We want a hand-guided vacuum lifting head for the end of our manipulator, for clay works that still stack extruded rods by hand. The rods are wet and soft, usually 170 mm across, 780 mm long and about 35 kg. The heaviest weigh 50 kg at 800 mm long, and some 170 mm batches are cut as short as 400 mm. One operator takes a rod along its top, turns it as far as he likes either way and sets it on the pallet without denting it. We'd build about 30 a year. The customers' own fitters look after them with ordinary tools, so think mid-priced.

It bolts up to a level face on the manipulator's column: four M10 on 96 x 50 mm, with two 8 mm dowels 96 mm apart. Just in front of that face you get a G3/4 suction line and a five-pin cable with battery-backed 24 V, a "load is resting" signal, and inputs for lift up and lift down. The pump draws 16 m³/h and we work at 0.6 to 0.7 bar below atmosphere. Check valve and reservoir stay on our side. The column must stay at least 350 mm behind the middle of the rod to clear the stack, and I can spare 600 mm from the top of the rod to the face. The head itself can weigh 25 kg at most.

On safety: if the grip leaks in one place, the operator has to be warned, the lift must refuse to go up, and a rod already in the air must stay there. A power cut mustn't drop it either. Letting go should only work with the rod set down, and should take both hands. People will lean on whatever they can reach, so allow for 250 N downwards. Slurry and grit get everywhere; it will be washed down, and none of the muck may reach our pump.

---

**What has to hang, and from where**

The heaviest rod is 50 kg, or 490 N. I count the head as 22.5 kg, so 72.5 kg hangs about 470 mm in front of the column. On top of that comes a person's 250 N at the worst place. The clay is soft and wet, so jaws are out, and the vacuum has to act over a wide area.

I first consider two large cups. For 227 cm² between them, each would seal on 120 mm, and on a 170 mm rod its lip would have to drop 85 − √(85² − 60²) = 25 mm at the sides. Four cups that seal on 85 mm have the same area and drop only 11 mm. They also leave something to hang on when one fails. So I take four bought ribbed nitrile cups, 95 mm across, in one line at 82 and 200 mm to each side of the middle. At −0.6 bar each pulls 5,674 mm² × 0.06 MPa = 340 N, or 1,360 N in all, 2.8 times the heaviest rod. Ribs and rings bear on about 44 cm² a cup, so at −0.7 bar the clay sees 397 / 4,400 = 0.09 MPa.

**One open cup**

An open cup must not starve the other three. Each cup therefore breathes through a 4 mm throttle, which passes about 7.2 m³/h. The pump draws 16, so the line settles no lower than 7.2 / 16 = 0.45 bar absolute, or −0.55 bar. With the pump's own losses I expect about −0.48. A vacuum switch set to −0.6 bar sees this, and once the rod's weight hangs on the head, it sounds a buzzer and takes "up" away from the lift lever. "Down" always works. A smaller leak can hide from the switch: at 6.4 m³/h the line still holds 6.4 / 16 = 0.40 bar absolute, or −0.6 bar, while the leaking cup stands at 6.4 / 7.2 = 0.89 bar and hardly pulls.

At −0.48 bar a cup holds 272 N. If an outer cup is lost, the balance about the middle leaves the inner pair to carry the rod: 545 N against 490 N. At best it holds with a tenth in hand, and only while the rod's middle lies within (545 − 490) × 82 / 490 = 9 mm of the head's. Further towards the lost cup, the rod drops. If the cups give like equal springs, the one next to the lost cup is asked for 163 + 121 = 284 N even with the rod centred, and may let go. The usual 35 kg rod leaves far more room.

The outer cups span 495 mm, so rods under about 520 mm leave one uncovered. For such a batch the fitter replaces the idle cup's stem with a plain M16 x 1.5 screw on the same seals. Three cups span 377 mm and take the 400 mm rods, with the rod's middle about 60 mm off the axis.

**Finding the rod's middle**

An 800 mm rod can be gripped 150 mm off its middle with all cups still covered. At 50 kg it then asks about 280 N of an outer cup that is good for 340 N, 1.2 times where EN 13155 asks for 2. So a 5 mm steel pointer sits on the plate's front, on two M6 screws through a slot. For each batch the fitter sets it to where the rod's end belongs, 258 to 400 mm from the axis, and the operator brings its tip over that end. The tip stays about 15 mm above the clay. On three cups, the idle one is always at the end away from the pointer.

Within 20 mm of the middle, the outer cup is asked for 490 / 4 + 490 × 20 × 200 / 93,448 = 143 N, which leaves 2.4 times. If someone leans on the tip with 250 N, each strip beside the slot sees 125 × 71 / 95 = 93 MPa in bending and 32 in pull, which S355 bears.

**Air through the plate, not round it**

Hoses to four cups would snag and collect slurry. I drill one 16.5 mm gallery through a 35 mm plate of 6061-T6, 470 x 140 mm, and plug its ends. The cups hang on hollow screws that cross the gallery. Four pockets in the underside take out 172 x 40 x 29 mm each, about 2.1 kg in all. At 30 a year, milling from bar needs no mould or pattern, and solid stock has no pores to leak.

**Turning without end**

Turning the whole arm at the column would swing the rod round a circle of 470 mm radius. A hose loop at the head would need a stop. So the head turns on a hollow stem that stands still and carries the suction, and hose and cable never move with it.

The stem is C45; its seal journal is to be induction hardened and ground, which the model doesn't show yet. Two sealed 6008 bearings sit on it, 30 mm between centres. An 800 mm rod can be gripped 150 mm off its middle with all cups still covered: 490 N × 0.15 m = 74 N m. A person's 250 N on the pointer's tip, up to 0.40 m out, adds 100 N m. Together that is 174 / 0.03 = 5.8 kN on each bearing, against a static rating of about 11 kN. The weight passes from the body through a bolted retainer into the outer rings, then through the inner rings into a self-locking M40 x 1.5 nut on the stem. A pressure-type shaft seal sits below the bearings, so the vacuum cannot draw out their grease.

Bringing a 50 kg rod to 90 degrees a second within a second takes 2.7 kg m² × 1.6 = 4.3 N m. With an expected 3 N m of friction, that is about 13 N at each hand.

The body is a 125 x 4 mm steel tube with a turned base and bearing housing welded in. It holds about a litre of vacuum and lets drops settle. Grit meets a strainer in each cup, then a washable 40 µm filter on the stem's lower end.

**Handles**

Two loops stand on opposite sides, 598 mm over all. At 250 N on the end of one, the roots of its legs are 248 mm away and share 62 N m. In 18 x 2 mm tube (363 mm³) that gives 31,000 / 363 = 85 MPa, where S355 yields at 355. Each pair of legs is welded to a rolled half collar, held by three M6 screws in blind bosses, so no screw opens the vacuum.

**The arm**

The flange stands 472 mm behind the swivel, and its bolting face starts at 434. With 40 mm less, the column would come within 394 − 60 = 334 mm of a short rod's middle on three cups, where you ask for 350. The rod and head give 711 N × 0.472 m = 336 N m there, a person on the pointer's tip, turned to the front, adds 218, and a rod gripped 150 mm off its middle and turned forwards adds 74. In a 70 x 40 x 2.5 mm box section (6,750 mm³) that is 93 MPa, easy for S235.

The corners are harder. Under the rod and head alone, the wide walls carry 336 / 0.0375 = 9.0 kN each, and a single square corner would push 13 kN sideways into a thin wall. I split the turn into 55 and 35 degrees, which leaves about 6 kN at each, and weld a 6 mm division plate into each mitre to bear it. The slope also suits the hose and conduit, which climb in front of it.

At the front, a 12 mm lid with two ribs bolts to an aluminium band on the stem. The flange is faced parallel to the lid on the finished weldment, because welding would leave them out of parallel.

**Controls and lines**

A latching three-way valve with two 24 V coils stays where it is without power. One button grips. Release is fed from the "resting" signal through the lever's sideways contact and a second button, so it takes a rod that is set down and two controls worked at once. A gauge shows the vacuum. The box is a folded 2 mm hood on a foam gasket. It is wired on the bench and lifts off after four screws, two plugs and one tube. Both hoses have a wire spiral, since they live under vacuum.

**Assembly and service**

The retainer and then the bearings go onto the stem, the stem goes into the body, and the retainer is screwed down. The filter goes in from below, and the body is screwed to the plate. Cups, pointer, band and handles follow, then the arm, the valve with its riser, the supply cable, the box and last the suction hose. A cup changes with a 24 mm spanner on its stem and a 32 mm one on the cup. The filter is less handy: the plate must come off, on four M8 screws. The swivel's slotted nut needs a hook spanner, and its bearings a press, so we stock the body with stem and bearings as an exchange unit. It is changed with hexagon keys, a screwdriver for the hose clamp and a pipe wrench for the elbow.

**Check against the brief**

- 50 kg rod: met, 2.8 times at −0.6 bar when centred. Lined up by the pointer to within 20 mm, it leaves an outer cup 2.4 times, where EN 13155 asks for 2; how closely operators line it up is to be tested. Missed if they ignore the pointer: 150 mm off the middle, it is 1.2 times.
- Short rods: met down to 400 mm, but only by changing a screw and setting the pointer for each batch, and placing the shortest rods to within 11 mm, which is to be tested.
- No dents: to be tested on wet clay.
- Endless turning: met; friction to be tested.
- Column at least 350 mm back: met for a rod lined up by the pointer. The bolting face starts 434 mm back, and a short rod on three cups, turned towards the column, leaves 434 − 60 − 20 = 354 mm. Missed if the pointer is ignored and the rod's middle lies more than 84 mm off the axis towards the column.
- 600 mm from rod to face: met, 520 mm.
- 25 kg: about 22.5 kg estimated, which leaves 2.5 kg for the steps below, little for a catch and a separator; to be weighed with them.
- Manipulator's bolts, dowels, G3/4 line and the cable's five pins: met. Open: "resting" must feed the 1 A release coil and fall to 0 V for the buzzer, which takes a changeover relay; I have to ask whether yours is one.
- One leak: a fully open cup gives the warning and blocks the lift if the switch lets go by −0.55 bar; its tolerance and hysteresis are to be worked out. Missed for a smaller leak, which can cost a cup its grip unnoticed (step 4). Holding on is missed for the heaviest rod: more than about 9 mm off its middle it drops, and even at its middle one cup may be asked for 284 N when it is good for 272 N. The usual 35 kg rod should hold if gripped near its middle, to be tested. A 170 mm rod of 520 mm, centred under three cups, can ask 229 × 141 / 118 = 274 N of one cup, so it is missed there too unless the rod sits about 10 mm further out. A hose that comes off drops any rod. The inner pair alone can take still shorter rods up to 30 kg, but there a lost cup drops the rod. All these need step 1.
- Power cut: the valve keeps its place. That the rod stays up isn't shown: I need your reservoir's volume, and how long it and the check valve hold a rod is to be tested. Step 1 would hold it without them.
- Release: only with the rod set down, met by the circuit. Both hands: missed, strictly; lever and button are about 140 mm apart, which one large hand can span (step 2).
- 250 N: met at handles, pointer and arm. On the box's edge the 3 mm S355 shelf sees roughly 250 × 53 / 180 = 74 MPa; box and overhanging valve are to be tested. Missed on a hanging rod: 250 N at the end of the heaviest can ask about 400 N of an outer cup that is good for 340 N (step 1).
- Wash-down and clean air: strainers, filter and gasket are there; to be tested. Missed for fine slurry: clay grains are under 2 µm and pass the 40 µm filter (step 3).
- Ordinary tools: met for cups, filter and box, and for the swivel as an exchange unit; its own nut and bearings need a hook spanner and a press.
- Mid-priced: not costed. No piece we make needs a mould.

**Next steps**

The model that follows has none of these yet. All four hold up its release.

1. Add a catch that closes under the rod by itself once clear of the stack, opens only just above it, and bears rod and leaning person without vacuum or power. Its room and weight are to be worked out, and so is the last drop, about a rod's height, where vacuum alone still holds.
2. Move the release button to its own bracket on the arm, good for 250 N and 260 mm clear of the lever, the least that ISO 13851 allows against use with one hand. Its sealed housing, and a lead that unplugs so that the box still lifts off, are to be worked out.
3. Put a water separator in the riser, with a filter that holds grains under 2 µm; test what still passes, and its pressure loss. Its size, room and weight are to be worked out.
4. Put a flow switch in the fixed suction line, to warn and block the lift as the vacuum switch does, since a leaking cup keeps drawing air. Its set point on wet clay, its wiring and its room are to be worked out.

design.py (build123d, millimetres) builds the pieces and their assembly, and ends with product, the parts list, where each made piece names the folder of its shop programs. Its other words: bodies: what moves as one, the first standing still; joins: how the copies of a body hold; joints: a tree, each at 0 in the pose drawn; holds_by: the pair that keeps a setting, or hand, or load; cables: drawn only; order: each copy with the way it comes from, and how far; show: about six seconds of the product at work; stands: false if it is held, hung or bolted down; mounted: what a wall, door or bench holds; bends: pressed aside as the other moves; part_of: the larger machine; carries: the load of its use; yearly: how many are made in a year; spec: the ratings, loads, sizes and flows of such a product; drives: what moves each axis; tools: tool points with their payload. Part 1 of 3:

FILE: design.py
"""Hand-guided vacuum head for extruded clay rods, on the last piece of its manipulator's arm.

Four cups hang under a drilled plate. Plate, body and handles swivel on a hollow stem under the lid;
lid, control box, valve and lines stay with the arm. Heights count from the top of the cup plate.
"""

import math

from build123d import *


# Threads: major diameter, pitch
M3, M4, M5, M6, M8 = (3, 0.5), (4, 0.7), (5, 0.8), (6, 1), (8, 1.25)
M16F, M18F, M22F, M25F, M40F, M45F = [(d, 1.5) for d in (16, 18, 22, 25, 40, 45)]
M10F, M12F = (10, 1), (12, 1)
G18, G38, G34 = (9.728, 0.907), (16.662, 1.337), (26.441, 1.814)  # ISO 228 pipe threads G1/8, G3/8 and G3/4
M4_FREE, M5_FREE, M6_FREE, M8_FREE, M10_FREE = 4.5, 5.5, 6.6, 9, 11  # clearance holes
WASHER_T = 1.6
LEAD = 0.5  # lead-in chamfer of seats and pilots
FIT = 0.04  # a pilot is this much under its bore

ROD_D, ROD_L, ROD_SHIFT = 170, 780, 0
CROWN_Z = -60
PLATE_TOP = ROD_D - CROWN_Z
POSE = -4.5

# Cup plate
PLATE_L, PLATE_W, PLATE_T, PLATE_EDGE, PLATE_R = 470, 140, 35, 0.8, 2
CUP_X = (-200, -82, 82, 200)
GALLERY_D, GALLERY_Z, PLUG_THREAD_L = 16.5, -PLATE_T / 2, 14  # drilled from both ends
PLUG_L, PLUG_COLLAR_D, PLUG_COLLAR_H, PLUG_KEY = 12, 23, 4, 8  # DIN 908
FRONT_HOLE_D, FRONT_HOLE_L, FRONT_HOLE_X, FRONT_HOLE_Z = 3, 4, 200, -11
STEM_HOLE_D, CHAMBER_D, CHAMBER_Z = 16.5, 22, -8  # the air passes round each stem
PORT_D, PORT_Z = 25, -27
PILOT_D, PILOT_H = 68, 3  # centres the body
ORING_ID, ORING_CORD, GROOVE_W, GROOVE_H = 72, 3, 4, 2.3
BASE_PCD, BASE_SINK_D, BASE_SINK_H = 96, 15, 10  # four M8 from below
DOWEL_D, DOWEL_L, DOWEL_IN = 6, 16, 10  # clocks the body
POCKET_L, POCKET_W, POCKET_H, POCKET_R, POCKET_X, POCKET_Y = 172, 40, 29, 9, 138, 43  # lighten the underside
POINTER_L, POINTER_H, POINTER_T, POINTER_R, POINTER_LEG_W, POINTER_DROP = 240, 28, 5, 3, 12, 64  # shows where the rod's end belongs
POINTER_SLOT, POINTER_HOLES = (48, 230), (-210, -170)  # it can be set from 258 to 400 mm off the axis

# Cup stems
TOP_SEAL, LOW_SEAL = (16.7, 19.33, 24, 1.5), (22.7, 25.33, 30, 2)  # bonded seals M16 and M22: bore, steel's bore, outside, thickness
PLUG_SEAL, TAIL_SEAL = (18.7, 21.33, 26, 1.5), (27.05, 29.89, 34.93, 2.49)  # M18 and G3/4
LOW_SEAT_D, LOW_SEAT_H = LOW_SEAL[2] + 0.3, 1  # centres the lower seal
STEM_AF, STEM_HEAD_H = 24, 8.5
STEM_L, STEM_SHANK_L, STEM_THREAD_L, STEM_NECK_D = 52, 9, 24, 13
STEM_BORE_D, STEM_BORE_L = 8, 37
# Rods under 520 mm are taken on three cups, or on the inner two up to 30 kg; an idle outer cup is shut by a screw ISO 8676 M16 x 1.5 x 50 in place of its stem.
THROTTLE_D, THROTTLE_Z = 4, GALLERY_Z - TOP_SEAL[3]

# Bought cups: the pad is vulcanised to the disc of its nipple
NIPPLE_Z = LOW_SEAT_H - PLATE_T - LOW_SEAL[3]
NIPPLE_AF, NIPPLE_HEX_H, NIPPLE_DISC_D, NIPPLE_DISC_T, NIPPLE_BOSS_D, NIPPLE_L = 32, 12, 52, 4, 26, 18
STRAINER_D, STRAINER_T = 20, 2
PAD_Z = NIPPLE_Z - NIPPLE_HEX_H
PAD_D, PAD_WRAPPED = 95, 91  # along the rod, and across it
PAD_OUTSIDE = ((0, 28, 28), (-5, 37, 32), (-10, 47, 36), (-16, 58, 40), (-23, 71, 45), (-28, 80, 48))  # height, half length, half width
PAD_SEAL_D, PAD_HUB_D, PAD_RIBS, PAD_CHANNEL_W, PAD_CHANNEL_H = 85, 24, 20, 2.5, 1.5
PAD_GROOVES, PAD_GROOVE_W = (73, PAD_SEAL_D), 1.5

# Body
BODY_D, BODY_WALL, BODY_Z0, BODY_Z1 = 125, 4, 0.5, 168
BODY_BORE = BODY_D - 2 * BODY_WALL
BODY_SEAT_D = 120  # bored into each end; base and housing stop on the shoulders
INSET_D = BODY_SEAT_D - 0.15
BASE_H, BASE_BORE, BASE_FUNNEL_H, WELD_PREP = 22, 60, 10, 3.5  # its weld lies in the bevel and is dressed flush
BASE_THREAD_L, BASE_DRILL_L, BASE_DOWEL_D, BASE_DOWEL_L = 12, 14.5, 6.3, 8
BOSS_D, BOSS_PILOT_D, BOSS_PILOT_H, BOSS_L, BOSS_THREAD_L, BOSS_DRILL_L = 16, 11.8, BODY_WALL, 17, 11, 13.5  # blind, to keep the vacuum
BOSS_HOLE_D = 12
BOSS_R = math.sqrt((BODY_BORE / 2) ** 2 - (BOSS_D / 2) ** 2) + BOSS_PILOT_H
FILTER_D, FILTER_L, FILTER_NECK_D, FILTER_NECK_H, FILTER_CAP_T, FILTER_THREAD_L = 52, 54, 32, 6, 3, 12  # comes out through the base

# Swivel
BEARING_ID, BEARING_OD, BEARING_W, BEARING_R = 40, 68, 15, 1  # 6008-2RS
BEARING_SEAT_D = BEARING_ID + 0.015  # m5: the inner rings are pressed on
RACE_IN, RACE_OUT = 47, 61  # abutment diameters of its rings
SPACER_H = 15
UPPER_Z = 135
LOWER_Z = UPPER_Z - SPACER_H - BEARING_W
LOCKNUT_D, LOCKNUT_H = 56, 11
SEAL_ID, SEAL_OD, SEAL_W, SEAL_Z, SEAL_TIGHT = 35, 52, 7, 83.5, 0.25
HOUSING_Z0, HOUSING_Z1, HOUSING_WEB = 81, 153, 8
HOUSING_LAND_D, HOUSING_LAND_H = 101, 1  # the retainer's face stands above the weld
HOUSING_RING_D, HOUSING_RING_H, HOUSING_BARREL_D, HOUSING_NOSE_D, HOUSING_LIP_D = 99, 15, 76, 68, 44
NUT_ROOM_Z = SEAL_Z + SEAL_W + 1
RETAINER_D, RETAINER_T, RETAINER_PCD, RETAINER_THREAD_L, RETAINER_DRILL_L = 100, 5, 86, 9, 11.5
RETAINER_PILOT_D, RETAINER_PILOT_H = BEARING_OD - 2 * FIT, HOUSING_Z1 - UPPER_Z - BEARING_W
SPINDLE_Z0, SPINDLE_Z1, SPINDLE_THREAD_Z = 79, 196, 92.5
SPINDLE_NECK_D, SPINDLE_FLANGE_D, SPINDLE_FLANGE_T, SPINDLE_PCD = 46, 72, 9, 60
SPINDLE_BORE, SPINDLE_PORT_L, SPINDLE_INLET_L = 24.5, 22, 15
RELIEF_D, RELIEF_W, SPINDLE_ROOT_R, NECK_ROOT_R = 37.6, 3, 3, 0.8

# Band and lid
BAND_D, BAND_H, BAND_EDGE = 133, 19, 1.5
BAND_Z = BODY_Z1 + 1
BAND_SINK_D, BAND_SINK_H = 11, 7
LID_Z = BAND_Z + BAND_H
LID_W, LID_T, LID_PCD, LID_BORE = 148, 12, 112, SPINDLE_NECK_D + 0.3
LID_NOSE_Y, LID_CORNER_Y, LID_SHOULDER_Y, LID_TAIL_Y, LID_TAPER = -76, -38, 21, 108, 20
LID_CORNER_R, LID_SHOULDER_R = 5, 20
LID_TAIL_W = LID_W - 2 * (LID_TAIL_Y - LID_SHOULDER_Y) * math.tan(math.radians(LID_TAPER))
RIB_T, RIB_R, RIB_INSET, RIB_Y0, RIB_Y1 = 4, 4, 2.5, -34, 19
RIB_DEPTHS = (4, 12, 24)  # at the nose, the bend and the end plate
RIB_FRONT_L = RIB_Y1 - RIB_Y0
RIB_REAR_L = (LID_TAIL_Y - RIB_Y1 - (RIB_R + RIB_T) * math.sin(math.radians(LID_TAPER))) / math.cos(math.radians(LID_TAPER))

# Handles
HANDLE_Z, HANDLE_SPAN, HANDLE_W = 52, 598, 104
COLLAR_H, COLLAR_T, COLLAR_CORNER_R, COLLAR_ARC, COLLAR_SCREWS = 25, 5, 2, 167, (-75, 0, 75)  # thick enough for a hand's full force on the loops
COLLAR_R = BODY_D / 2 + COLLAR_T
LEG_D, LEG_WALL, LEG_X0, LEG_X1 = 18, 2, 31, 223
LEG_SOCKET_D, LEG_SOCKET_L = 15.2, 40  # the loop is brazed in
LOOP_D, LOOP_WALL = 15, 1.5
LOOP_X = HANDLE_SPAN / 2 - LOOP_D / 2 - HANDLE_W / 2
LOOP_STRAIGHT = LOOP_X - LEG_X1 + LEG_SOCKET_L
LEG_VENT_X, LEG_VENT_D = 150, 3  # in the underside

# Arm
ARM_W, ARM_H, ARM_WALL, ARM_R = 70, 40, 2.5, 5
END_W, END_H, END_T, END_R, END_TOP = 84, 44, 6, 4, 206
ARM_Y0, ARM_Z = LID_TAIL_Y + END_T, 186
KNEE_Y, UPRIGHT_Y, SLANT = 352, 472, 35
SLANT_L = (UPRIGHT_Y - KNEE_Y) / math.sin(math.radians(SLANT))
UPRIGHT_Z = ARM_Z + SLANT_L * math.cos(math.radians(SLANT))
KNEE_MITRE, TOP_MITRE = (90 - SLANT) / 2, SLANT / 2
DIVISION_H, DIVISION_T, DIVISION_R, DIVISION_VENT = 48, 6, 4, 8  # a plate in each mitre bears the kink force of the wide walls
CLIP_AT, RIVET_NUT_HOLE = 128, 7  # along the slant
FLANGE_Z, FLANGE_T, FLANGE_W, FLANGE_D, FLANGE_R, FLANGE_VENT = 450, 10, 124, 76, 4, 25  # bolts to the manipulator
FLANGE_HOLES, FLANGE_TONGUE_W, FLANGE_TONGUE_L = (96, 50), 96, 80  # four M10
FLANGE_DOWEL_D, FLANGE_DOWELS = 8, [(s * FLANGE_HOLES[0] / 2, 0) for s in (-1, 1)]  # H7, for the manipulator's two dowels

# Control box
BOX_W, BOX_D, BOX_H, BOX_T, BOX_R, BOX_GAP = 176, 120, 82, 2, 1, 0.2
BOX_Y = 120
SHELF_T, SHELF_Z = 3, ARM_Z + ARM_H / 2
BOX_Z = SHELF_Z + SHELF_T
BOX_SCREWS = (96, 100)  # from below, between the arm and the hose
FRAME_T, FRAME_BAND, FRAME_LUG, FRAME_PLAY, GASKET_T, GASKET_ROOM = 4, 8, 14, 0.2, 4, 2.7  # the hood's walls are drawn up to the frame before welding
BUTTON_X, GAUGE_X, CONTROL_Z = (-51, -6), 47, 42
LEVER_X, LEVER_Y = -56, 85
PANEL_HOLE, NOTCH_W, NOTCH_L = 22.5, 3.4, 13.1  # IEC 60947-5-1 cut-out for 22 mm controls
BEZEL_D, BEZEL_H, CAP_D, BUTTON_TRAVEL, BLOCK_DEPTH, TERMINAL_OFF = 25, 9, 19, 4, 50, 14
LEGEND_H, LEGEND_T, LABEL_W, LABEL_H, LABEL_Y = 41, 1, 22, 12.5, 20
LEVER_PIVOT, LEVER_TILT, BOOT_H, KNOB_TOP = 3, 15, 24, 58
LEVER_BALL_D, LEVER_BLOCKS = 9, (-10, 0, 10)  # contact blocks for down, up and sideways
GAUGE_D, GAUGE_H, GAUGE_HOLE, GAUGE_DIAL_D, GAUGE_DEPTH = 50.5, 5, 45.5, 46, 40
GAUGE_SWEEP, GAUGE_READS = 270, 173  # degrees for 1 bar of vacuum, and at the working 0.64 bar
STRIP_X, STRIP_Y, STRIP_POLES, STRIP_PITCH, STRIP_W, STRIP_H, STRIP_BLOCK_H, STRIP_WIRE_Z = 14, 196, 6, 10, 19, 15.5, 7.4, 3.9
STUD_L, STUD_THREAD_L = 10, 6  # the terminals hang under the hood's top, so that the box comes off wired
STRIP_Z, STRIP_SCREW_Y = BOX_Z + BOX_H - BOX_T - STUD_L, (STRIP_Y - 2 * STRIP_PITCH, STRIP_Y + 2 * STRIP_PITCH)
TEE_X, TEE_Y, TEE_LUG = 66, 192, 22  # the blue tube plugs into a lug of the frame from below
TEE_AF, TEE_H, TEE_THREAD_L, TEE_BRANCH_Z, TEE_BRANCH_L = 14, 18, 4, 6, 17
GROMMET_BORE, GROMMET_HOLE, GROMMET_OD, GROMMET_LIP = 8, 12, 15, 1  # in the shelf; the tee's release ring is reached through it
SWITCH_D, SWITCH_H, SWITCH_TAB_Z, SWITCH_TAB_X, SWITCH_TAB_PITCH = 28, 30, 23, 18, 6  # vacuum switch
BUZZER_X, BUZZER_Z, BUZZER_DEPTH, BUZZER_TAB_X = 60, 60, 26, 4  # in the rear wall
OUTLET_X, OUTLET_Z, OUTLET_HOLE, OUTLET_FACE, OUTLET_DEEP, OUTLET_TAIL = -14, 62, 16.2, 4, 8.5, 19  # IEC 61076-2-101 M12 socket for the valve's cable
ANGLED_TURN, ANGLED_ARM, ANGLED_D = 26, 29, 19  # its plug

# Hoses and conduit
ELBOW_REACH, ELBOW_DROP, ELBOW_THREAD_L = 33, 43, 20  # ISO 49 A4, 3/4 inch
ELBOW_HEADING, ELBOW_D, ELBOW_R, ELBOW_BEAD_D, ELBOW_BORE = 155, 30, 22, 36, 21
ELBOW_MADE_UP = 14.5  # ISO 7-1; it can go three turns deeper, for its tolerance and its heading, before it meets stem or lid
ELBOW_Z = SPINDLE_Z1 - ELBOW_MADE_UP + ELBOW_DROP
TAIL_AF, TAIL_HEX_H, BLOCK_W, BLOCK_AXIS, BLOCK_GAP = 32, 9, 28, 16.8, 2
HOSE_ID, HOSE_OD, HOSE_BARB_L, SPIRAL_PITCH = 25, 30, 35, 7
HOSE_BEND, HOSE_LEADS = 60, (74, 84)  # radius of its two bends, and how far from each end their corners lie
RISER_ID, RISER_OD, RISER_BARB_L, RISER_X, RISER_OFF, RISER_BEND = 19, 26, 28, -19.5, 16.6, 70
CONDUIT_OD, CONDUIT_ROOT, CONDUIT_ID, CONDUIT_PITCH, CONDUIT_BEND = 28.5, 25.5, 22.5, 4, 58
CONDUIT_X, CONDUIT_Z, CONDUIT_HOLE = 21, 36, 25.5
SOCKET_H, SOCKET_L = 30, 16  # a conduit fitting's height, and how far the conduit goes in
INLET_FLANGE_H, INLET_BARREL_L, INLET_TAIL, INLET_PINS = 5, 9, 14, 5  # the socket that the conduit plugs into
CLIP_W, CLIP_T, CLIP_LINER, CLIP_PARTING = 12, 0.8, 1.2, 0.02
CONDUIT_OFF = CONDUIT_OD / 2 + CLIP_LINER + CLIP_T
LINES_Y = UPRIGHT_Y - FLANGE_D / 2 - 20  # hose and conduit reach the flange in front of its bolting face
BULKHEAD_HOLE, BULKHEAD_L, CONNECTOR_L = 27, FLANGE_T + 20, FLANGE_T + 16
CLAMP_W, CLAMP_T, CLAMP_BITE, CLAMP_AT = 12, 0.8, 0.3, 8

# Vacuum valve behind the box
VALVE_W, VALVE_H, VALVE_AXIS, VALVE_Y0, VALVE_Y1 = 42, 46, 24, -31, 44
VALVE_BOSS_D, VALVE_BOSS_LOW, VALVE_BOSS_SIDE, VALVE_PUMP_Y, VALVE_VENT_Y = 34, 4, 6, 24, -19
VALVE_SEAT_D, VALVE_ROOM_D, VALVE_ROOM_L, POPPET_D, POPPET_T = 20, 32, 18, 25, 8
VALVE_STROKE = VALVE_ROOM_L - POPPET_T
VALVE_SCREWS, VALVE_TAP_Y, SOLENOID_L, VALVE_HEADING = ((8, -25), (8, 30)), -4, 54, 245
VALVE_X = RISER_X - BLOCK_AXIS - BLOCK_GAP - VALVE_BOSS_SIDE - VALVE_W / 2
SEAT_Y1, SEAT_SPINE_X, SEAT_STEP_Y = 385, -20, 332  # the shelf's tail, on which the valve stands; it is welded to boom and slant

# Blind rivet nut M5
RIVET_NUT_D = 5  # thread
RIVET_NUT_BODY = 6.9  # body diameter
RIVET_NUT_HEAD = 10  # head diameter
RIVET_NUT_HT = 1  # head thickness
RIVET_NUT_L = 13  # whole length before setting
RIVET_NUT_TL = 5.5  # threaded length, at the far end
RIVET_NUT_NECK = 5.6  # bore of the thin-walled neck


def slant_y(z, off):
    """Where a line that runs `off` in front of the slanting tube passes the height z."""
    return KNEE_Y + (z - ARM_Z) * math.tan(math.radians(SLANT)) - (ARM_H / 2 + off) / math.cos(math.radians(SLANT))


def slant_z(y, off):
    return ARM_Z + (y - slant_y(ARM_Z, off)) / math.tan(math.radians(SLANT))


def polar(r, angle):
    return r * math.cos(math.radians(angle)), r * math.sin(math.radians(angle))


def bolt_circle(pcd, count, start=0):
    return [polar(pcd / 2, start + k * 360 / count) for k in range(count)]


def corners(length, width):
    return [(sx * length / 2, sy * width / 2) for sx in (-1, 1) for sy in (-1, 1)]


VALVE_Y = slant_y(BOX_Z + VALVE_AXIS, RISER_OFF) - VALVE_PUMP_Y
BASE_HOLES, DOWEL_AT = bolt_circle(BASE_PCD, 4, 45), polar(BASE_PCD / 2, 90)
RETAINER_HOLES, SPINDLE_HOLES, LID_HOLES = bolt_circle(RETAINER_PCD, 6), bolt_circle(SPINDLE_PCD, 6, 30), bolt_circle(LID_PCD, 6)
COLLAR_ANGLES = [side + a for side in (0, 180) for a in COLLAR_SCREWS]
POCKETS = corners(2 * POCKET_X, 2 * POCKET_Y)

UP, DOWN = (Align.CENTER, Align.CENTER, Align.MIN), (Align.CENTER, Align.CENTER, Align.MAX)
X, Y, Z = Vector(1, 0, 0), Vector(0, 1, 0), Vector(0, 0, 1)
UP_SLANT = Vector(0, *reversed(polar(1, SLANT)))


def frame(origin, z, x=None):
    return Plane(origin, x_dir=x, z_dir=z).location


# Hose ends: each frame stands at the shoulder of a tail, with z along its barbs
ELBOW_WAY, VALVE_WAY = Vector(*polar(1, ELBOW_HEADING)), Vector(*polar(1, VALVE_HEADING))
TAIL_SEAT = Vector(0, 0, ELBOW_Z) + ELBOW_WAY * ELBOW_REACH
CUP_PORT = Vector(VALVE_X, VALVE_Y, BOX_Z - VALVE_BOSS_LOW - BLOCK_GAP)
PUMP_PORT = Vector(RISER_X - BLOCK_AXIS, VALVE_Y + VALVE_PUMP_Y, BOX_Z + VALVE_AXIS)
HOSE_START = TAIL_SEAT + ELBOW_WAY * (TAIL_SEAL[3] + TAIL_HEX_H + 1)
HOSE_END = CUP_PORT - Z * BLOCK_AXIS + VALVE_WAY * (BLOCK_W / 2 + 1)
RISER_START = PUMP_PORT + X * BLOCK_AXIS + UP_SLANT * (BLOCK_W / 2 + 1)
RISER_END = Vector(RISER_X, LINES_Y, FLANGE_Z - TAIL_HEX_H - 1)


# Features that several pieces share


def half_section(points):
    """The outline (radius, height) of a round piece."""
    with BuildSketch(Plane.XZ) as section:
        Polygon(*points, align=None)
    return section.sketch


def point_length(d):
    """Length of a 140 degree drill point."""
    return d / 2 * math.tan(math.radians(20))


def blind_hole(d, depth, thread=None, thread_l=0):
    """A drilled hole along -z, tapped over its first thread_l."""
    mouth = [(thread[0] / 2, 0), (thread[0] / 2, -thread_l), (d / 2, -thread_l)] if thread else [(d / 2, 0)]
    with BuildPart() as hole:
        revolve(half_section([(0, 0), *mouth, (d / 2, -depth), (0, -depth - point_length(d))]), Axis.Z)
    return hole.part


def tap_drill(thread):
    return {M8: 6.8, G38: 15.25, G34: SPINDLE_BORE}.get(thread, thread[0] - thread[1])


def ring(bore, outside, height):
    with BuildPart() as part:
        Cylinder(outside / 2, height, align=UP)
        Cylinder(bore / 2, height, align=UP, mode=Mode.SUBTRACT)
    return part.part


def hexagon(across, height):
    """A hexagon whose upper corners are turned off at 30 degrees."""
    with BuildPart() as part:
        with BuildSketch():
            RegularPolygon(across / 2, 6, major_radius=False)
        extrude(amount=height)
        Cone(across / 2 - 1 + height * math.sqrt(3), across / 2 - 1, height, align=UP, mode=Mode.INTERSECT)
    return part.part


# The cup plate and what hangs under it


def make_cup_plate():
    with BuildPart() as plate:
        with BuildSketch():
            RectangleRounded(PLATE_L, PLATE_W, PLATE_R)
        extrude(amount=-PLATE_T)
        chamfer(plate.edges().group_by(Axis.Z)[0] + plate.edges().group_by(Axis.Z)[-1], PLATE_EDGE)
        with Locations(Location((0, 0, GALLERY_Z), (0, 90, 0))):
            Cylinder(GALLERY_D / 2, PLATE_L, mode=Mode.SUBTRACT)
            with Locations(*[(0, 0, s * (PLATE_L - PLUG_THREAD_L) / 2) for s in (-1, 1)]):
                Cylinder(M18F[0] / 2, PLUG_THREAD_L, mode=Mode.SUBTRACT)
        with Locations(*[(x, 0, CHAMBER_Z) for x in CUP_X]):
            Cylinder(STEM_HOLE_D / 2, PLATE_T, align=UP, mode=Mode.SUBTRACT)
            Cylinder(CHAMBER_D / 2, PLATE_T, align=DOWN, mode=Mode.SUBTRACT)
        with Locations(*[(x, 0, -PLATE_T) for x in CUP_X]):
            Cylinder(LOW_SEAT_D / 2, LOW_SEAT_H, align=UP, mode=Mode.SUBTRACT)
        Cylinder(PORT_D / 2, -PORT_Z, align=DOWN, mode=Mode.SUBTRACT)
        Cylinder(PILOT_D / 2, PILOT_H + 1, align=DOWN, mode=Mode.SUBTRACT)
        Cone(PILOT_D / 2, PILOT_D / 2 + LEAD, LEAD, align=DOWN, mode=Mode.SUBTRACT)
        with BuildSketch():  # the vacuum draws the O-ring against the groove's inner wall
            Circle(ORING_ID / 2 + GROOVE_W)
            Circle(ORING_ID / 2, mode=Mode.SUBTRACT)
        extrude(amount=-GROOVE_H, mode=Mode.SUBTRACT)
        with Locations(*[(x, y, BASE_SINK_H - PLATE_T) for x, y in BASE_HOLES]):
            Cylinder(M8_FREE / 2, PLATE_T, align=UP, mode=Mode.SUBTRACT)
            Cylinder(BASE_SINK_D / 2, BASE_SINK_H, align=DOWN, mode=Mode.SUBTRACT)
        with Locations(DOWEL_AT):
            Cylinder(DOWEL_D / 2, DOWEL_IN, align=DOWN, mode=Mode.SUBTRACT)
            add(blind_hole(DOWEL_D - 0.2, DOWEL_IN + 1), mode=Mode.SUBTRACT)
        with BuildSketch(Plane.XY.offset(-PLATE_T)):
            with Locations(*POCKETS):
                RectangleRounded(POCKET_L, POCKET_W, POCKET_R)
        extrude(amount=POCKET_H, mode=Mode.SUBTRACT)
        with Locations(frame((FRONT_HOLE_X, -PLATE_W / 2, FRONT_HOLE_Z), -Y)):
            add(blind_hole(FRONT_HOLE_D, FRONT_HOLE_L), mode=Mode.SUBTRACT)
        with Locations(*[frame((x, -PLATE_W / 2, GALLERY_Z), -Y) for x in POINTER_HOLES]):  # M6, through the wall into the pocket
            Cylinder(M6[0] / 2, PLATE_W / 2 - POCKET_Y, align=DOWN, mode=Mode.SUBTRACT)
    return plate.part


def make_pointer():
    """Its outer edge, at x = 0, is set to where the rod's end belongs; the leg reaches down to just above the clay."""
    near, far = POINTER_SLOT
    with BuildPart() as pointer:
        with BuildSketch() as outline:
            Polygon((0, -POINTER_DROP), (POINTER_LEG_W, -POINTER_DROP), (POINTER_LEG_W, -POINTER_H / 2), (POINTER_L, -POINTER_H / 2), (POINTER_L, POINTER_H / 2), (0, POINTER_H / 2), align=None)
            fillet(outline.vertices(), POINTER_R)
            with Locations(((near + far) / 2, 0)):
                SlotCenterToCenter(far - near, M6_FREE, mode=Mode.SUBTRACT)
        extrude(amount=POINTER_T)
    return pointer.part


def cup_stem_shank():
    r, neck, thread_top = M16F[0] / 2, STEM_NECK_D / 2, STEM_THREAD_L - STEM_L
    step = r - neck
    return [(r - 1, -STEM_L), (r, 1 - STEM_L), (r, thread_top), (neck, thread_top + 2 * step), (neck, -STEM_SHANK_L - step), (r, -STEM_SHANK_L), (r, 0)]


def make_cup_stem():
    """A hollow screw: it holds a cup and leads its air through the throttle into the gallery."""
    with BuildPart() as stem:
        add(hexagon(STEM_AF, STEM_HEAD_H))
        revolve(half_section([(0, -STEM_L), *cup_stem_shank(), (0, 0)]), Axis.Z)
        with Locations(Location((0, 0, -STEM_L), (180, 0, 0))):
            add(blind_hole(STEM_BORE_D, STEM_BORE_L), mode=Mode.SUBTRACT)
        with Locations(Location((0, 0, THROTTLE_Z), (90, 0, 0))):
            Cylinder(THROTTLE_D / 2, STEM_AF, align=UP, mode=Mode.SUBTRACT)
    return stem.part


def make_cup_nipple():
    with BuildPart() as nipple:
        with BuildSketch():
            RegularPolygon(NIPPLE_AF / 2, 6, major_radius=False)
        extrude(amount=-NIPPLE_HEX_H)
        with Locations((0, 0, -NIPPLE_HEX_H)):
            Cylinder(NIPPLE_DISC_D / 2, NIPPLE_DISC_T, align=DOWN)
        Cylinder(NIPPLE_BOSS_D / 2, NIPPLE_L, align=DOWN)
        with Locations((0, 0, -NIPPLE_L)):
            Cylinder(STRAINER_D / 2, STRAINER_T, align=UP, mode=Mode.SUBTRACT)
        Hole(M16F[0] / 2)
    return nipple.part


def make_cup_pad():
    """A round, flat pad as it sits, sucked round the rod. Its radial ribs and two rings bear on the clay over 44 cm2, at 0.06 MPa."""
    rod_axis = Location((0, 0, CROWN_Z - PAD_Z - ROD_D / 2), (0, 90, 0))
    with BuildPart() as channels:
        with BuildSketch():
            Circle(PAD_HUB_D / 2)
            with PolarLocations(0, PAD_RIBS, 180 / PAD_RIBS):
                Rectangle((PAD_SEAL_D - PAD_GROOVE_W) / 2, PAD_CHANNEL_W, align=(Align.MIN, Align.CENTER))
            for groove in PAD_GROOVES:
                with BuildSketch():
                    Circle(groove / 2)
                    Circle(groove / 2 - PAD_GROOVE_W, mode=Mode.SUBTRACT)
        extrude(amount=PAD_OUTSIDE[-1][0])
        with Locations(rod_axis):
            Cylinder(ROD_D / 2 + PAD_CHANNEL_H, ROD_D, mode=Mode.INTERSECT)
    with BuildPart() as pad:
        for z, half_length, half_width in PAD_OUTSIDE:
            with BuildSketch(Plane.XY.offset(z)):
                Ellipse(half_length + 0.01, half_width)
        loft()
        with BuildSketch():  # the lip's rim
            Ellipse(PAD_D / 2, PAD_WRAPPED / 2)
        extrude(amount=PAD_D, both=True, mode=Mode.INTERSECT)
        with Locations(rod_axis):
            Cylinder(ROD_D / 2, ROD_D, mode=Mode.SUBTRACT)
        add(channels.part, mode=Mode.SUBTRACT)
        Cylinder(NIPPLE_DISC_D / 2, NIPPLE_DISC_T, align=DOWN, mode=Mode.SUBTRACT)
        Cylinder(NIPPLE_BOSS_D / 2, NIPPLE_L - NIPPLE_HEX_H, align=DOWN, mode=Mode.SUBTRACT)
        Hole(STRAINER_D / 2 + 1)
    return pad.part


def make_strainer():
    """A shallow cap whose springy rim is drawn a little into its seat."""
    with BuildPart() as strainer:
        Cylinder(STRAINER_D / 2 + 0.1, STRAINER_T, align=UP)
        fillet(strainer.edges().sort_by(Axis.Z)[-1], 0.8)
        offset(amount=-0.4, openings=strainer.faces().sort_by(Axis.Z)[0])
        with Locations(*[at for at in GridLocations(2.8, 2.8, 5, 5) if at.position.length < 7]):
            Box(2.2, 2.2, STRAINER_T, align=UP, mode=Mode.SUBTRACT)  # the wire mesh
    return strainer.part


def make_bonded_seal_ring(size):
    return ring(*size[1:])


def make_bonded_seal_lip(size):
    r, w, t = size[0] / 2, size[1] / 2, size[3]
    proud, inner, outer = 0.15 * t, r + 0.25 * (w - r), r + 0.5 * (w - r)
    with BuildPart() as lip:
        revolve(half_section([(r, 0.3 * t), (inner, -proud), (outer, -proud), (w, 0), (w, t), (outer, t + proud), (inner, t + proud), (r, 0.7 * t)]), Axis.Z)
    return lip.part


def make_gallery_plug():
    with BuildPart() as plug:
        Cylinder(M18F[0] / 2, PLUG_L, align=DOWN)
        chamfer(plug.edges().sort_by(Axis.Z)[0], 1)
        Cylinder(PLUG_COLLAR_D / 2, PLUG_COLLAR_H, align=UP)
        chamfer(plug.edges().sort_by(Axis.Z)[-1], LEAD)
        with BuildSketch(Plane.XY.offset(PLUG_COLLAR_H)):
            RegularPolygon(PLUG_KEY / 2, 6, major_radius=False)
        extrude(amount=-7.5, mode=Mode.SUBTRACT)
    return plug.part


def make_o_ring():
    with BuildPart() as o_ring:
        Torus((ORING_ID + ORING_CORD) / 2, ORING_CORD / 2)
    return o_ring.part


def make_clay_rod():
    with BuildPart() as rod:
        Cylinder(ROD_D / 2, ROD_L, rotation=(0, 90, 0))
        fillet(rod.edges().filter_by(GeomType.CIRCLE), 6)
    return rod.part


# The body and its swivel


def tube_seats():
    """The lower and the upper seat, each from its mouth to its shoulder; z = 0 is the tube's lower end."""
    r, top = BODY_SEAT_D / 2, BODY_Z1 - BODY_Z0
    return [[(r + LEAD, end), (r, end + lead), (r, shoulder - BODY_Z0), (BODY_BORE / 2, shoulder - BODY_Z0)] for end, lead, shoulder in ((0, LEAD, BASE_H), (top, -LEAD, HOUSING_Z1 - HOUSING_WEB))]


def make_body_tube():
    lower, upper = tube_seats()
    with BuildPart() as tube:
        revolve(half_section([(BODY_D / 2, 0), *lower, *reversed(upper), (BODY_D / 2, BODY_Z1 - BODY_Z0)]), Axis.Z)
        with Locations(*[frame((0, 0, HANDLE_Z - BODY_Z0), polar(1, a)) for a in COLLAR_ANGLES]):
            Cylinder(BOSS_HOLE_D / 2, BODY_D, align=UP, mode=Mode.SUBTRACT)
    return tube.part


def base_outside():
    """From the pilot up: seal face, weld bevel, rim."""
    pilot, rim = (PILOT_D - FIT) / 2, INSET_D / 2
    return [(pilot - LEAD, -PILOT_H), (pilot, LEAD - PILOT_H), (pilot, 0), (rim - WELD_PREP, 0), (rim, WELD_PREP), (rim, BASE_H - LEAD), (rim - LEAD, BASE_H)]


BASE_FUNNEL = [(BODY_BORE / 2, BASE_H), (BASE_BORE / 2, BASE_H - BASE_FUNNEL_H)]


def make_base_disc():
    """Its funnel drains the body; through its bore the inside is painted and cleaned, and the filter changed."""
    with BuildPart() as disc:
        revolve(half_section([(BASE_BORE / 2, -PILOT_H), *base_outside(), *BASE_FUNNEL]), Axis.Z)
        with Locations(*[Location(at, (180, 0, 0)) for at in BASE_HOLES]):
            add(blind_hole(tap_drill(M8), BASE_DRILL_L, M8, BASE_THREAD_L), mode=Mode.SUBTRACT)
        with Locations(Location(DOWEL_AT, (180, 0, 0))):
            add(blind_hole(BASE_DOWEL_D, BASE_DOWEL_L), mode=Mode.SUBTRACT)
    return disc.part


def make_suction_filter():
    """Screws into the swivel stem's tip, on which it bears at z = 0, and keeps clay out of stem, hose and valve."""
    with BuildPart() as element:
        Cylinder(G34[0] / 2, FILTER_THREAD_L, align=UP)
        chamfer(element.edges().sort_by(Axis.Z)[-1], 1)
        Cylinder(FILTER_NECK_D / 2, FILTER_NECK_H, align=DOWN)
        with Locations((0, 0, -FILTER_L)):
            Cylinder(FILTER_D / 2, FILTER_L - FILTER_NECK_H, align=UP)
        with Locations((0, 0, FILTER_CAP_T - FILTER_L)):
            mesh = FILTER_L - FILTER_NECK_H - 2 * FILTER_CAP_T
            Cylinder(FILTER_D / 2 - 1, mesh, align=UP, mode=Mode.SUBTRACT)
            Cylinder(ELBOW_BORE / 2, FILTER_L + FILTER_THREAD_L, align=UP, mode=Mode.SUBTRACT)
            with PolarLocations(FILTER_D / 2, 18):
                Box(4, 5, mesh, align=UP, mode=Mode.SUBTRACT)  # the pleated mesh
        with Locations(Location((0, 0, -FILTER_L), (180, 0, 0))):
            add(hexagon(19, 6))
    return element.part


def make_collar_boss():
    with BuildPart() as boss:
        Cylinder(BOSS_PILOT_D / 2, BOSS_PILOT_H, align=DOWN)
        with Locations((0, 0, -BOSS_L)):
            Cylinder(BOSS_D / 2, BOSS_L - BOSS_PILOT_H, align=UP)
        chamfer(boss.edges().sort_by(Axis.Z)[-1], LEAD)
        add(blind_hole(tap_drill(M6), BOSS_DRILL_L, M6, BOSS_THREAD_L), mode=Mode.SUBTRACT)
    return boss.part


def housing_outside():
    """From the nose up to the web; z = 0 is the face that the retainer sits on."""
    low, barrel = HOUSING_Z0 - HOUSING_Z1, LOWER_Z - HOUSING_Z1 - 4
    return [(HOUSING_NOSE_D / 2 - 5, low), (HOUSING_NOSE_D / 2, low + 5), (HOUSING_NOSE_D / 2, barrel - 4), (HOUSING_BARREL_D / 2, barrel), (HOUSING_BARREL_D / 2, -HOUSING_RING_H),
            (HOUSING_RING_D / 2, -HOUSING_RING_H), (HOUSING_RING_D / 2, -HOUSING_WEB), (INSET_D / 2 - LEAD, -HOUSING_WEB), (INSET_D / 2, LEAD - HOUSING_WEB),
            (INSET_D / 2, -HOUSING_LAND_H), (HOUSING_LAND_D / 2, -HOUSING_LAND_H), (HOUSING_LAND_D / 2, 0)]


def housing_inside():
    """From the mouth down: bearing seat H7, room for the locknut, seal seat H8, lip."""
    shoulder, room, floor = [z - HOUSING_Z1 for z in (LOWER_Z, NUT_ROOM_Z, SEAL_Z)]
    return [(BEARING_OD / 2 + 1, 0), (BEARING_OD / 2, -1), (BEARING_OD / 2, shoulder), (RACE_OUT / 2, shoulder), (RACE_OUT / 2, room), (SEAL_OD / 2 + LEAD, room), (SEAL_OD / 2, room - 3 * LEAD),
            (SEAL_OD / 2, floor), (HOUSING_LIP_D / 2, floor), (HOUSING_LIP_D / 2, HOUSING_Z0 - HOUSING_Z1)]


def make_bearing_housing():
    with BuildPart() as housing:
        revolve(half_section(housing_outside() + housing_inside()), Axis.Z)
        with Locations(*RETAINER_HOLES):
            add(blind_hole(tap_drill(M6), RETAINER_DRILL_L, M6, RETAINER_THREAD_L), mode=Mode.SUBTRACT)
    return housing.part


def make_bearing_retainer():
    """Bears on the upper outer ring: the whole head hangs on its six screws."""
    with BuildPart() as retainer:
        Cylinder(RETAINER_D / 2, RETAINER_T, align=UP)
        Cylinder(RETAINER_PILOT_D / 2, RETAINER_PILOT_H, align=DOWN)
        chamfer([retainer.edges().sort_by(Axis.Z)[k] for k in (0, -1)], LEAD)
        Hole(RACE_OUT / 2)
        with Locations(*RETAINER_HOLES):
            Hole(M6_FREE / 2)
    return retainer.part


def spindle_lower():
    """From the tip up: seal journal, locknut thread, its relief, bearing seat, shoulder, flange; z = 0 is the flange's top."""
    tip, thread, seat, shoulder = [z - BAND_Z for z in (SPINDLE_Z0, SPINDLE_THREAD_Z, LOWER_Z + BEARING_R, UPPER_Z + BEARING_W)]
    r, fit = M40F[0] / 2, BEARING_SEAT_D / 2
    return [(SEAL_ID / 2 - 1.5, tip), (SEAL_ID / 2, tip + 4), (SEAL_ID / 2, thread), (r - 1, thread), (r, thread + 1), (r, seat - RELIEF_W), (RELIEF_D / 2, seat - RELIEF_W), (RELIEF_D / 2, seat),
            (fit - LEAD, seat), (fit, seat + LEAD), (fit, shoulder), (RACE_IN / 2, shoulder), (RACE_IN / 2, -SPINDLE_FLANGE_T), (SPINDLE_FLANGE_D / 2, -SPINDLE_FLANGE_T)]


def spindle_upper():
    """From the top down: the neck that centres band and lid."""
    top, neck = SPINDLE_Z1 - BAND_Z, (SPINDLE_NECK_D - FIT) / 2
    return [(neck - 1, top), (neck, top - 1), (neck, 0), (SPINDLE_FLANGE_D / 2, 0)]


def make_swivel_stem():
    tip, top = SPINDLE_Z0 - BAND_Z, SPINDLE_Z1 - BAND_Z
    with BuildPart() as stem:
        revolve(half_section([(SPINDLE_BORE / 2, tip), *spindle_lower(), *reversed(spindle_upper()), (SPINDLE_BORE / 2, top)]), Axis.Z)
        fillet(stem.edges().filter_by(GeomType.CIRCLE).filter_by_position(Axis.Z, -SPINDLE_FLANGE_T - 1, -1).sort_by(SortBy.RADIUS)[0], SPINDLE_ROOT_R)
        fillet(stem.edges().filter_by(GeomType.CIRCLE).filter_by_position(Axis.Z, -1, 1).sort_by(SortBy.RADIUS)[0], NECK_ROOT_R)
        with Locations((0, 0, top)):  # Rp3/4 for the elbow, cut to gauge
            Cylinder(G34[0] / 2, SPINDLE_PORT_L, align=DOWN, mode=Mode.SUBTRACT)
        with Locations((0, 0, tip)):  # G3/4 for the filter
            Cylinder(G34[0] / 2, SPINDLE_INLET_L, align=UP, mode=Mode.SUBTRACT)
        with Locations(*SPINDLE_HOLES):
            Hole(M6[0] / 2)
    return stem.part


def spacer(bore, outside):
    with BuildPart() as part:
        add(ring(bore, outside, SPACER_H))
        chamfer(part.edges().filter_by(GeomType.CIRCLE).group_by(SortBy.RADIUS)[-1], LEAD)
    return part.part


INNER_SPACER, OUTER_SPACER = (BEARING_ID + 0.2, RACE_IN + 1), (RACE_OUT, BEARING_OD - 0.2)


def make_inner_spacer():
    return spacer(*INNER_SPACER)


def make_outer_spacer():
    return spacer(*OUTER_SPACER)


def make_bearing_inner_ring():
    with BuildPart() as inner:
        add(ring(BEARING_ID, RACE_IN + 2, BEARING_W))
        fillet(inner.edges().filter_by(GeomType.CIRCLE).group_by(SortBy.RADIUS)[0], BEARING_R)
    return inner.part


def make_bearing_outer_ring():
    with BuildPart() as outer:
        add(ring(RACE_IN + 2.1, BEARING_OD, BEARING_W))
        fillet(outer.edges().filter_by(GeomType.CIRCLE).group_by(SortBy.RADIUS)[-1], BEARING_R)
        with Locations((0, 0, 0), (0, 0, BEARING_W)):  # the seals lie below the faces
            Cylinder(RACE_OUT / 2 - 0.5, 1.2, mode=Mode.SUBTRACT)
    return outer.part


def make_locknut():
    with BuildPart() as nut:
        revolve(half_section([(M40F[0] / 2, 0), (LOCKNUT_D / 2 - 3, 0), (LOCKNUT_D / 2, 2), (LOCKNUT_D / 2, LOCKNUT_H - 2), (RACE_IN / 2 + 0.5, LOCKNUT_H), (M40F[0] / 2, LOCKNUT_H)]), Axis.Z)
        with PolarLocations(LOCKNUT_D / 2, 4):
            Box(5, 6, 3 * LOCKNUT_H, mode=Mode.SUBTRACT)
    return nut.part


def make_shaft_seal():
    """Its open side faces up, to the higher pressure; lip and case are drawn a little into journal and seat."""
    r, o, w = SEAL_ID / 2, (SEAL_OD + SEAL_TIGHT) / 2, SEAL_W
    with BuildPart() as seal:
        revolve(half_section([(o - 0.6, 0), (o, 0.7), (o, w - 0.7), (o - 0.6, w), (o - 2.2, w), (o - 2.2, 2), (r + 2.1, 2), (r + 1.8, 3), (r + 2.6, 5.5), (r + 2.1, w - 0.4),
                              (r + 1.4, w - 0.4), (r - 0.3, 5), (r + 1.2, 2), (r + 1.5, 0)]), Axis.Z)
    return seal.part


def make_band():
    with BuildPart() as band:
        add(ring(SPINDLE_NECK_D, BAND_D, BAND_H))
        inner, outer = band.edges().group_by(Axis.Z)[0].sort_by(SortBy.RADIUS)
        chamfer(outer, BAND_EDGE)
        chamfer(inner, 2 * LEAD)
        with Locations(*[(x, y, BAND_H) for x, y in SPINDLE_HOLES]):
            CounterBoreHole(M6_FREE / 2, BAND_SINK_D / 2, BAND_SINK_H)
        with Locations(*LID_HOLES):
            Hole(M6[0] / 2)
    return band.part


# Handles


def make_collar_half():
    with BuildPart() as collar:
        with BuildSketch(Plane.XZ.rotated((0, 0, -COLLAR_ARC / 2))):
            with Locations((COLLAR_R - COLLAR_T / 2, 0)):
                Rectangle(COLLAR_T, COLLAR_H)
        revolve(axis=Axis.Z, revolution_arc=COLLAR_ARC)
        fillet(collar.edges().group_by(SortBy.LENGTH)[0], COLLAR_CORNER_R)
        with Locations(*[frame((0, 0, 0), polar(1, a)) for a in COLLAR_SCREWS]):
            Cylinder(M6_FREE / 2, BODY_D, align=UP, mode=Mode.SUBTRACT)
    return collar.part


def make_handle_leg_left():
    """Lies along x; its root is coped to the collar, whose axis is at +y."""
    with BuildPart() as leg:
        with BuildSketch(Plane.YZ.offset(LEG_X0)):
            Circle(LEG_D / 2)
            Circle(LEG_D / 2 - LEG_WALL, mode=Mode.SUBTRACT)
        extrude(amount=LEG_X1 - LEG_X0)
        with Locations((0, HANDLE_W / 2)):
            Cylinder(COLLAR_R, 2 * LEG_D, mode=Mode.SUBTRACT)
        with Locations(Location((LEG_X1, 0, 0), (0, 90, 0))):
            add(blind_hole(LEG_SOCKET_D, LEG_SOCKET_L), mode=Mode.SUBTRACT)
            Cone(LEG_SOCKET_D / 2, LEG_SOCKET_D / 2 + LEAD, LEAD, align=DOWN, mode=Mode.SUBTRACT)
        with Locations((LEG_VENT_X, 0)):
            Cylinder(LEG_VENT_D / 2, LEG_D, align=DOWN, mode=Mode.SUBTRACT)
    return leg.part


def make_handle_leg_right():
    with BuildPart() as leg:
        add(mirror(make_handle_leg_left(), Plane.XZ, mode=Mode.PRIVATE))
    return leg.part


def make_handle_loop():
    r = HANDLE_W / 2
    with BuildPart() as loop:
        with BuildLine() as way:
            Line((-LOOP_STRAIGHT, -r), (0, -r))
            CenterArc((0, 0), r, -90, 180)
            Line((0, r), (-LOOP_STRAIGHT, r))
        with BuildSketch(Plane.YZ.offset(-LOOP_STRAIGHT)):
            with Locations((-r, 0)):
                Circle(LOOP_D / 2)
                Circle(LOOP_D / 2 - LOOP_WALL, mode=Mode.SUBTRACT)
        sweep(path=way.wire())
        chamfer([end.outer_wire().edge() for end in loop.faces().group_by(Axis.X)[0]], LEAD)
    return loop.part


# The welded arm


def lid_outline():
    with BuildSketch() as outline:
        with BuildLine():
            ThreePointArc((-LID_W / 2, LID_CORNER_Y), (0, LID_NOSE_Y), (LID_W / 2, LID_CORNER_Y))
            Polyline((LID_W / 2, LID_CORNER_Y), (LID_W / 2, LID_SHOULDER_Y), (LID_TAIL_W / 2, LID_TAIL_Y), (-LID_TAIL_W / 2, LID_TAIL_Y), (-LID_W / 2, LID_SHOULDER_Y), (-LID_W / 2, LID_CORNER_Y))
        make_face()
        fillet(outline.vertices().group_by(Axis.Y)[1], LID_SHOULDER_R)
        fillet(outline.vertices().group_by(Axis.Y)[0], LID_CORNER_R)
    return outline.sketch


def make_lid():
    with BuildPart() as lid:
        extrude(lid_outline(), LID_T, dir=Z)
        Hole(LID_BORE / 2)
        chamfer(lid.edges().filter_by(lambda e: e.is_closed).sort_by(Axis.Z)[0], LEAD)
        with Locations(*LID_HOLES):
            Hole(M6_FREE / 2)
    return lid.part


def make_lid_rib_left():
    """Its upper edge lies along x, with the bend at x = 0."""
    nose, knee, tail = RIB_DEPTHS
    hinge = Axis((0, 0, RIB_R + RIB_T), (0, -1, 0))
    sine, cosine = math.sin(math.radians(LID_TAPER)), math.cos(math.radians(LID_TAPER))
    rear = Plane(((RIB_R + RIB_T) * sine, 0, (RIB_R + RIB_T) * (1 - cosine)), x_dir=(cosine, 0, sine), z_dir=(-sine, 0, cosine))
    with BuildPart() as rib:
        with BuildSketch():
            Polygon((-RIB_FRONT_L, 0), (-RIB_FRONT_L, -nose), (0, -knee), (0, 0), align=None)
        extrude(amount=RIB_T)
        revolve(rib.faces().sort_by(Axis.X)[-1], hinge, LID_TAPER)
        with BuildSketch(rear):
            Polygon((0, 0), (0, -knee), (RIB_REAR_L, -tail), (RIB_REAR_L, 0), align=None)
        extrude(amount=RIB_T)
    return rib.part


def make_lid_rib_right():
    with BuildPart() as rib:
        add(mirror(make_lid_rib_left(), Plane.XY, mode=Mode.PRIVATE))
    return rib.part


def make_end_plate():
    with BuildPart() as plate:
        with BuildSketch():
            RectangleRounded(END_W, END_H, END_R)
        extrude(amount=END_T)
    return plate.part


def tube_cuts(length, start, end):
    """Where the two cuts cross the axis, and their angles; a mitre leaves room for half of its division plate."""
    low, high = [DIVISION_T / 2 / math.cos(math.radians(mitre)) if mitre else 0 for mitre in (start, end)]
    return low, length - high, start, end


BOOM, SLANT_TUBE, UPRIGHT = tube_cuts(KNEE_Y - ARM_Y0, 0, KNEE_MITRE), tube_cuts(SLANT_L, KNEE_MITRE, TOP_MITRE), tube_cuts(FLANGE_Z - UPRIGHT_Z, TOP_MITRE, 0)


def arm_tube(low, high, start, end):
    """Box section along z, with its ends mitred; +y is the outside of the arm's bends."""
    with BuildPart() as tube:
        with BuildSketch(Plane.XY.offset(-ARM_H)):
            RectangleRounded(ARM_W, ARM_H, ARM_R)
            RectangleRounded(ARM_W - 2 * ARM_WALL, ARM_H - 2 * ARM_WALL, ARM_R - ARM_WALL, mode=Mode.SUBTRACT)
        extrude(amount=high + 2 * ARM_H)
        split(bisect_by=Plane((0, 0, low)).rotated((-start, 0, 0)))
        split(bisect_by=Plane((0, 0, high)).rotated((end, 0, 0)), keep=Keep.BOTTOM)
    return tube.part


def make_division_plate():
    with BuildPart() as plate:
        with BuildSketch():
            RectangleRounded(ARM_W, DIVISION_H, DIVISION_R)
        extrude(amount=DIVISION_T)
        Hole(DIVISION_VENT / 2)
    return plate.part


def make_arm_boom():
    return arm_tube(*BOOM)


def make_arm_slant():
    with BuildPart() as tube:
        add(arm_tube(*SLANT_TUBE))
        with Locations(Location((0, 0, CLIP_AT), (90, 0, 0))):
            Cylinder(RIVET_NUT_HOLE / 2, ARM_H, align=UP, mode=Mode.SUBTRACT)
    return tube.part


def make_arm_upright():
    return arm_tube(*UPRIGHT)


def make_carrier_flange():
    """Its top is faced parallel to the lid, and the dowel holes reamed, on the welded arm. Hose and conduit are laid into its two slots with their fittings on."""
    with BuildPart() as flange:
        with BuildSketch() as outline:
            Rectangle(FLANGE_W, FLANGE_D)
            Rectangle(FLANGE_TONGUE_W, FLANGE_TONGUE_L, align=(Align.CENTER, Align.MAX))
            for x, width in ((RISER_X, BULKHEAD_HOLE), (CONDUIT_X, CONDUIT_HOLE)):
                with Locations((x, LINES_Y - UPRIGHT_Y - FLANGE_TONGUE_L / 2)):
                    SlotCenterToCenter(FLANGE_TONGUE_L, width, rotation=90, mode=Mode.SUBTRACT)
            fillet([v for v in outline.vertices() if not -FLANGE_TONGUE_L + 1 < v.Y < -FLANGE_D / 2 - 1], FLANGE_R)
        extrude(amount=FLANGE_T)
        Hole(FLANGE_VENT / 2)
        with Locations(*corners(*FLANGE_HOLES)):
            Hole(M10_FREE / 2)
        with Locations(*FLANGE_DOWELS):
            Hole(FLANGE_DOWEL_D / 2)
    return flange.part


SHELF_FREE = [(x, BOX_Y + BOX_D / 2 + y) for x, y in corners(*BOX_SCREWS)]
SHELF_VALVE = [(VALVE_X + x, VALVE_Y + y) for x, y in VALVE_SCREWS]

def make_shelf():
    """Floor of the control box, with a forked tail for the valve; x and y count from the swivel."""
    left, back, beside = -BOX_W / 2, BOX_Y + BOX_D, -ARM_W / 2
    with BuildPart() as shelf:
        with BuildSketch() as outline:
            Polygon((left, BOX_Y), (-left, BOX_Y), (-left, back), (SEAT_SPINE_X, back), (SEAT_SPINE_X, SEAT_STEP_Y), (beside, SEAT_STEP_Y), (beside, SEAT_Y1), (left, SEAT_Y1), align=None)
            fillet(outline.vertices(), BOX_R + BOX_T)
            with Locations((VALVE_X - BOX_W / 4, VALVE_Y)):
                SlotCenterToCenter(BOX_W / 2, VALVE_BOSS_D + 1, mode=Mode.SUBTRACT)
        extrude(amount=SHELF_T)
        for spots, d in ((SHELF_FREE, M4_FREE), (SHELF_VALVE, M5_FREE), ([(TEE_X, TEE_Y)], GROMMET_HOLE)):
            with Locations(*spots):
                Hole(d / 2)
    return shelf.part


# The control box


def control_cutout():
    with BuildSketch() as cutout:
        Circle(PANEL_HOLE / 2)
        Rectangle(NOTCH_W, NOTCH_L, align=(Align.CENTER, Align.MIN))
    return cutout.sketch


REAR_HOLES = ((CONDUIT_X, CONDUIT_Z, CONDUIT_HOLE), (OUTLET_X, OUTLET_Z, OUTLET_HOLE), (BUZZER_X, BUZZER_Z, PANEL_HOLE))


def make_box_hood():
    """One folded sheet, open below. The front's foot is at the origin."""
    # Its corner seams are welded shut and dressed, and are drawn as folded
    outer, half = BOX_R + BOX_T, BOX_W / 2
    with BuildPart() as hood:
        with BuildSketch(Plane.YZ) as arch:  # front, top and back
            Rectangle(BOX_D, BOX_H, align=Align.MIN)
            fillet(arch.vertices().group_by(Axis.Y)[-1], outer)
            with Locations((BOX_D / 2, 0)):
                RectangleRounded(BOX_D - 2 * BOX_T, 2 * (BOX_H - BOX_T), BOX_R, mode=Mode.SUBTRACT)
        extrude(amount=half, both=True)
        with Locations((-half, 0), (half, 0)):  # the corners where the sides fold back
            Box(2 * outer, 2 * outer, 2 * BOX_H, align=UP, mode=Mode.SUBTRACT)
        with BuildSketch():
            RectangleRounded(BOX_W, BOX_D, outer, align=(Align.CENTER, Align.MIN))
            with Locations((0, BOX_D / 2)):
                RectangleRounded(BOX_W - 2 * BOX_T, BOX_D - 2 * BOX_T, BOX_R, mode=Mode.SUBTRACT)
            Rectangle(BOX_W, 2 * outer, mode=Mode.INTERSECT)
        extrude(amount=BOX_H - outer)
        with BuildSketch(Plane.YZ.offset(-half), Plane.YZ.offset(half - BOX_T)) as side:
            with Locations((outer, 0)):
                Rectangle(BOX_D - outer - BOX_T - BOX_GAP, BOX_H - BOX_T - BOX_GAP, align=Align.MIN)
            fillet(side.vertices().group_by(Axis.Y)[-1].sort_by(Axis.X)[-1], BOX_R)
        extrude(amount=BOX_T)
        with BuildSketch(Plane.XZ):
            with Locations(*[(x, CONTROL_Z) for x in BUTTON_X]):
                add(control_cutout())
            with Locations((GAUGE_X, CONTROL_Z)):
                Circle(GAUGE_HOLE / 2)
        extrude(amount=-BOX_T, mode=Mode.SUBTRACT)
        with BuildSketch(Plane.XY.offset(BOX_H)):
            with Locations((LEVER_X, LEVER_Y)):
                add(control_cutout())
        extrude(amount=-BOX_T, mode=Mode.SUBTRACT)
        with BuildSketch(Plane.XZ.offset(-BOX_D)):
            for x, z, d in REAR_HOLES:
                with Locations((x, z)):
                    Circle(d / 2)
        extrude(amount=BOX_T, mode=Mode.SUBTRACT)
    return hood.part


TEE_AT = (TEE_X, TEE_Y - BOX_Y - BOX_D / 2)


def box_rim(thickness, hole, tee_hole, inset=0):
    length, width = [size - 2 * (BOX_T + FRAME_PLAY + inset) for size in (BOX_W, BOX_D)]
    with BuildSketch() as window:
        Rectangle(length - 2 * FRAME_BAND, width - 2 * FRAME_BAND)
        with Locations(*corners(BOX_SCREWS[0], width)):
            Rectangle(FRAME_LUG, 2 * FRAME_LUG, mode=Mode.SUBTRACT)
        with Locations((TEE_X - TEE_LUG / 2, TEE_AT[1])):
            Rectangle(2 * TEE_LUG, TEE_LUG, align=(Align.MIN, Align.CENTER), mode=Mode.SUBTRACT)
        fillet(window.vertices(), 2.5)
    with BuildPart() as rim:
        with BuildSketch():
            RectangleRounded(length, width, 2)
            add(window.sketch, mode=Mode.SUBTRACT)
            with Locations(*corners(*BOX_SCREWS)):
                Circle(hole / 2, mode=Mode.SUBTRACT)
            with Locations(TEE_AT):
                Circle(tee_hole / 2, mode=Mode.SUBTRACT)
        extrude(amount=thickness)
    return rim.part


def make_box_frame():
    return box_rim(FRAME_T, M4[0], M10F[0])


def make_box_gasket():
    """Closed-cell foam, squeezed by a third when the hood's rim meets the shelf."""
    return box_rim(GASKET_T, M4_FREE, GROMMET_OD + 1, LEAD)


# Bought controls: the panel's outer face is at z = 0


def control_barrel():
    with BuildPart() as barrel:
        Cylinder(M22F[0] / 2, 18, align=DOWN)
        with Locations((0, M22F[0] / 2)):  # key for the notch
            Box(NOTCH_W - 0.4, 2.4, BOX_T, align=DOWN)
    return barrel.part


def make_button_barrel():
    with BuildPart() as barrel:
        Cylinder(BEZEL_D / 2, BEZEL_H, align=UP)
        fillet(barrel.edges().sort_by(Axis.Z)[-1], 1.5)
        add(control_barrel())
        with Locations((0, 0, 1)):
            Cylinder(CAP_D / 2 + 0.1, BEZEL_H, align=UP, mode=Mode.SUBTRACT)
    return barrel.part


def make_button_cap():
    with BuildPart() as cap:
        with Locations((0, 0, 1 + BUTTON_TRAVEL)):
            Cylinder(CAP_D / 2, BEZEL_H - 1 - BUTTON_TRAVEL, align=UP)
        fillet(cap.edges().sort_by(Axis.Z)[-1], 0.8)
    return cap.part


def ring_nut(thread, outside, height):
    with BuildPart() as nut:
        add(ring(thread[0], outside, height))
        with PolarLocations(outside / 2, 12):
            Cylinder(1, 3 * height, mode=Mode.SUBTRACT)
    return nut.part
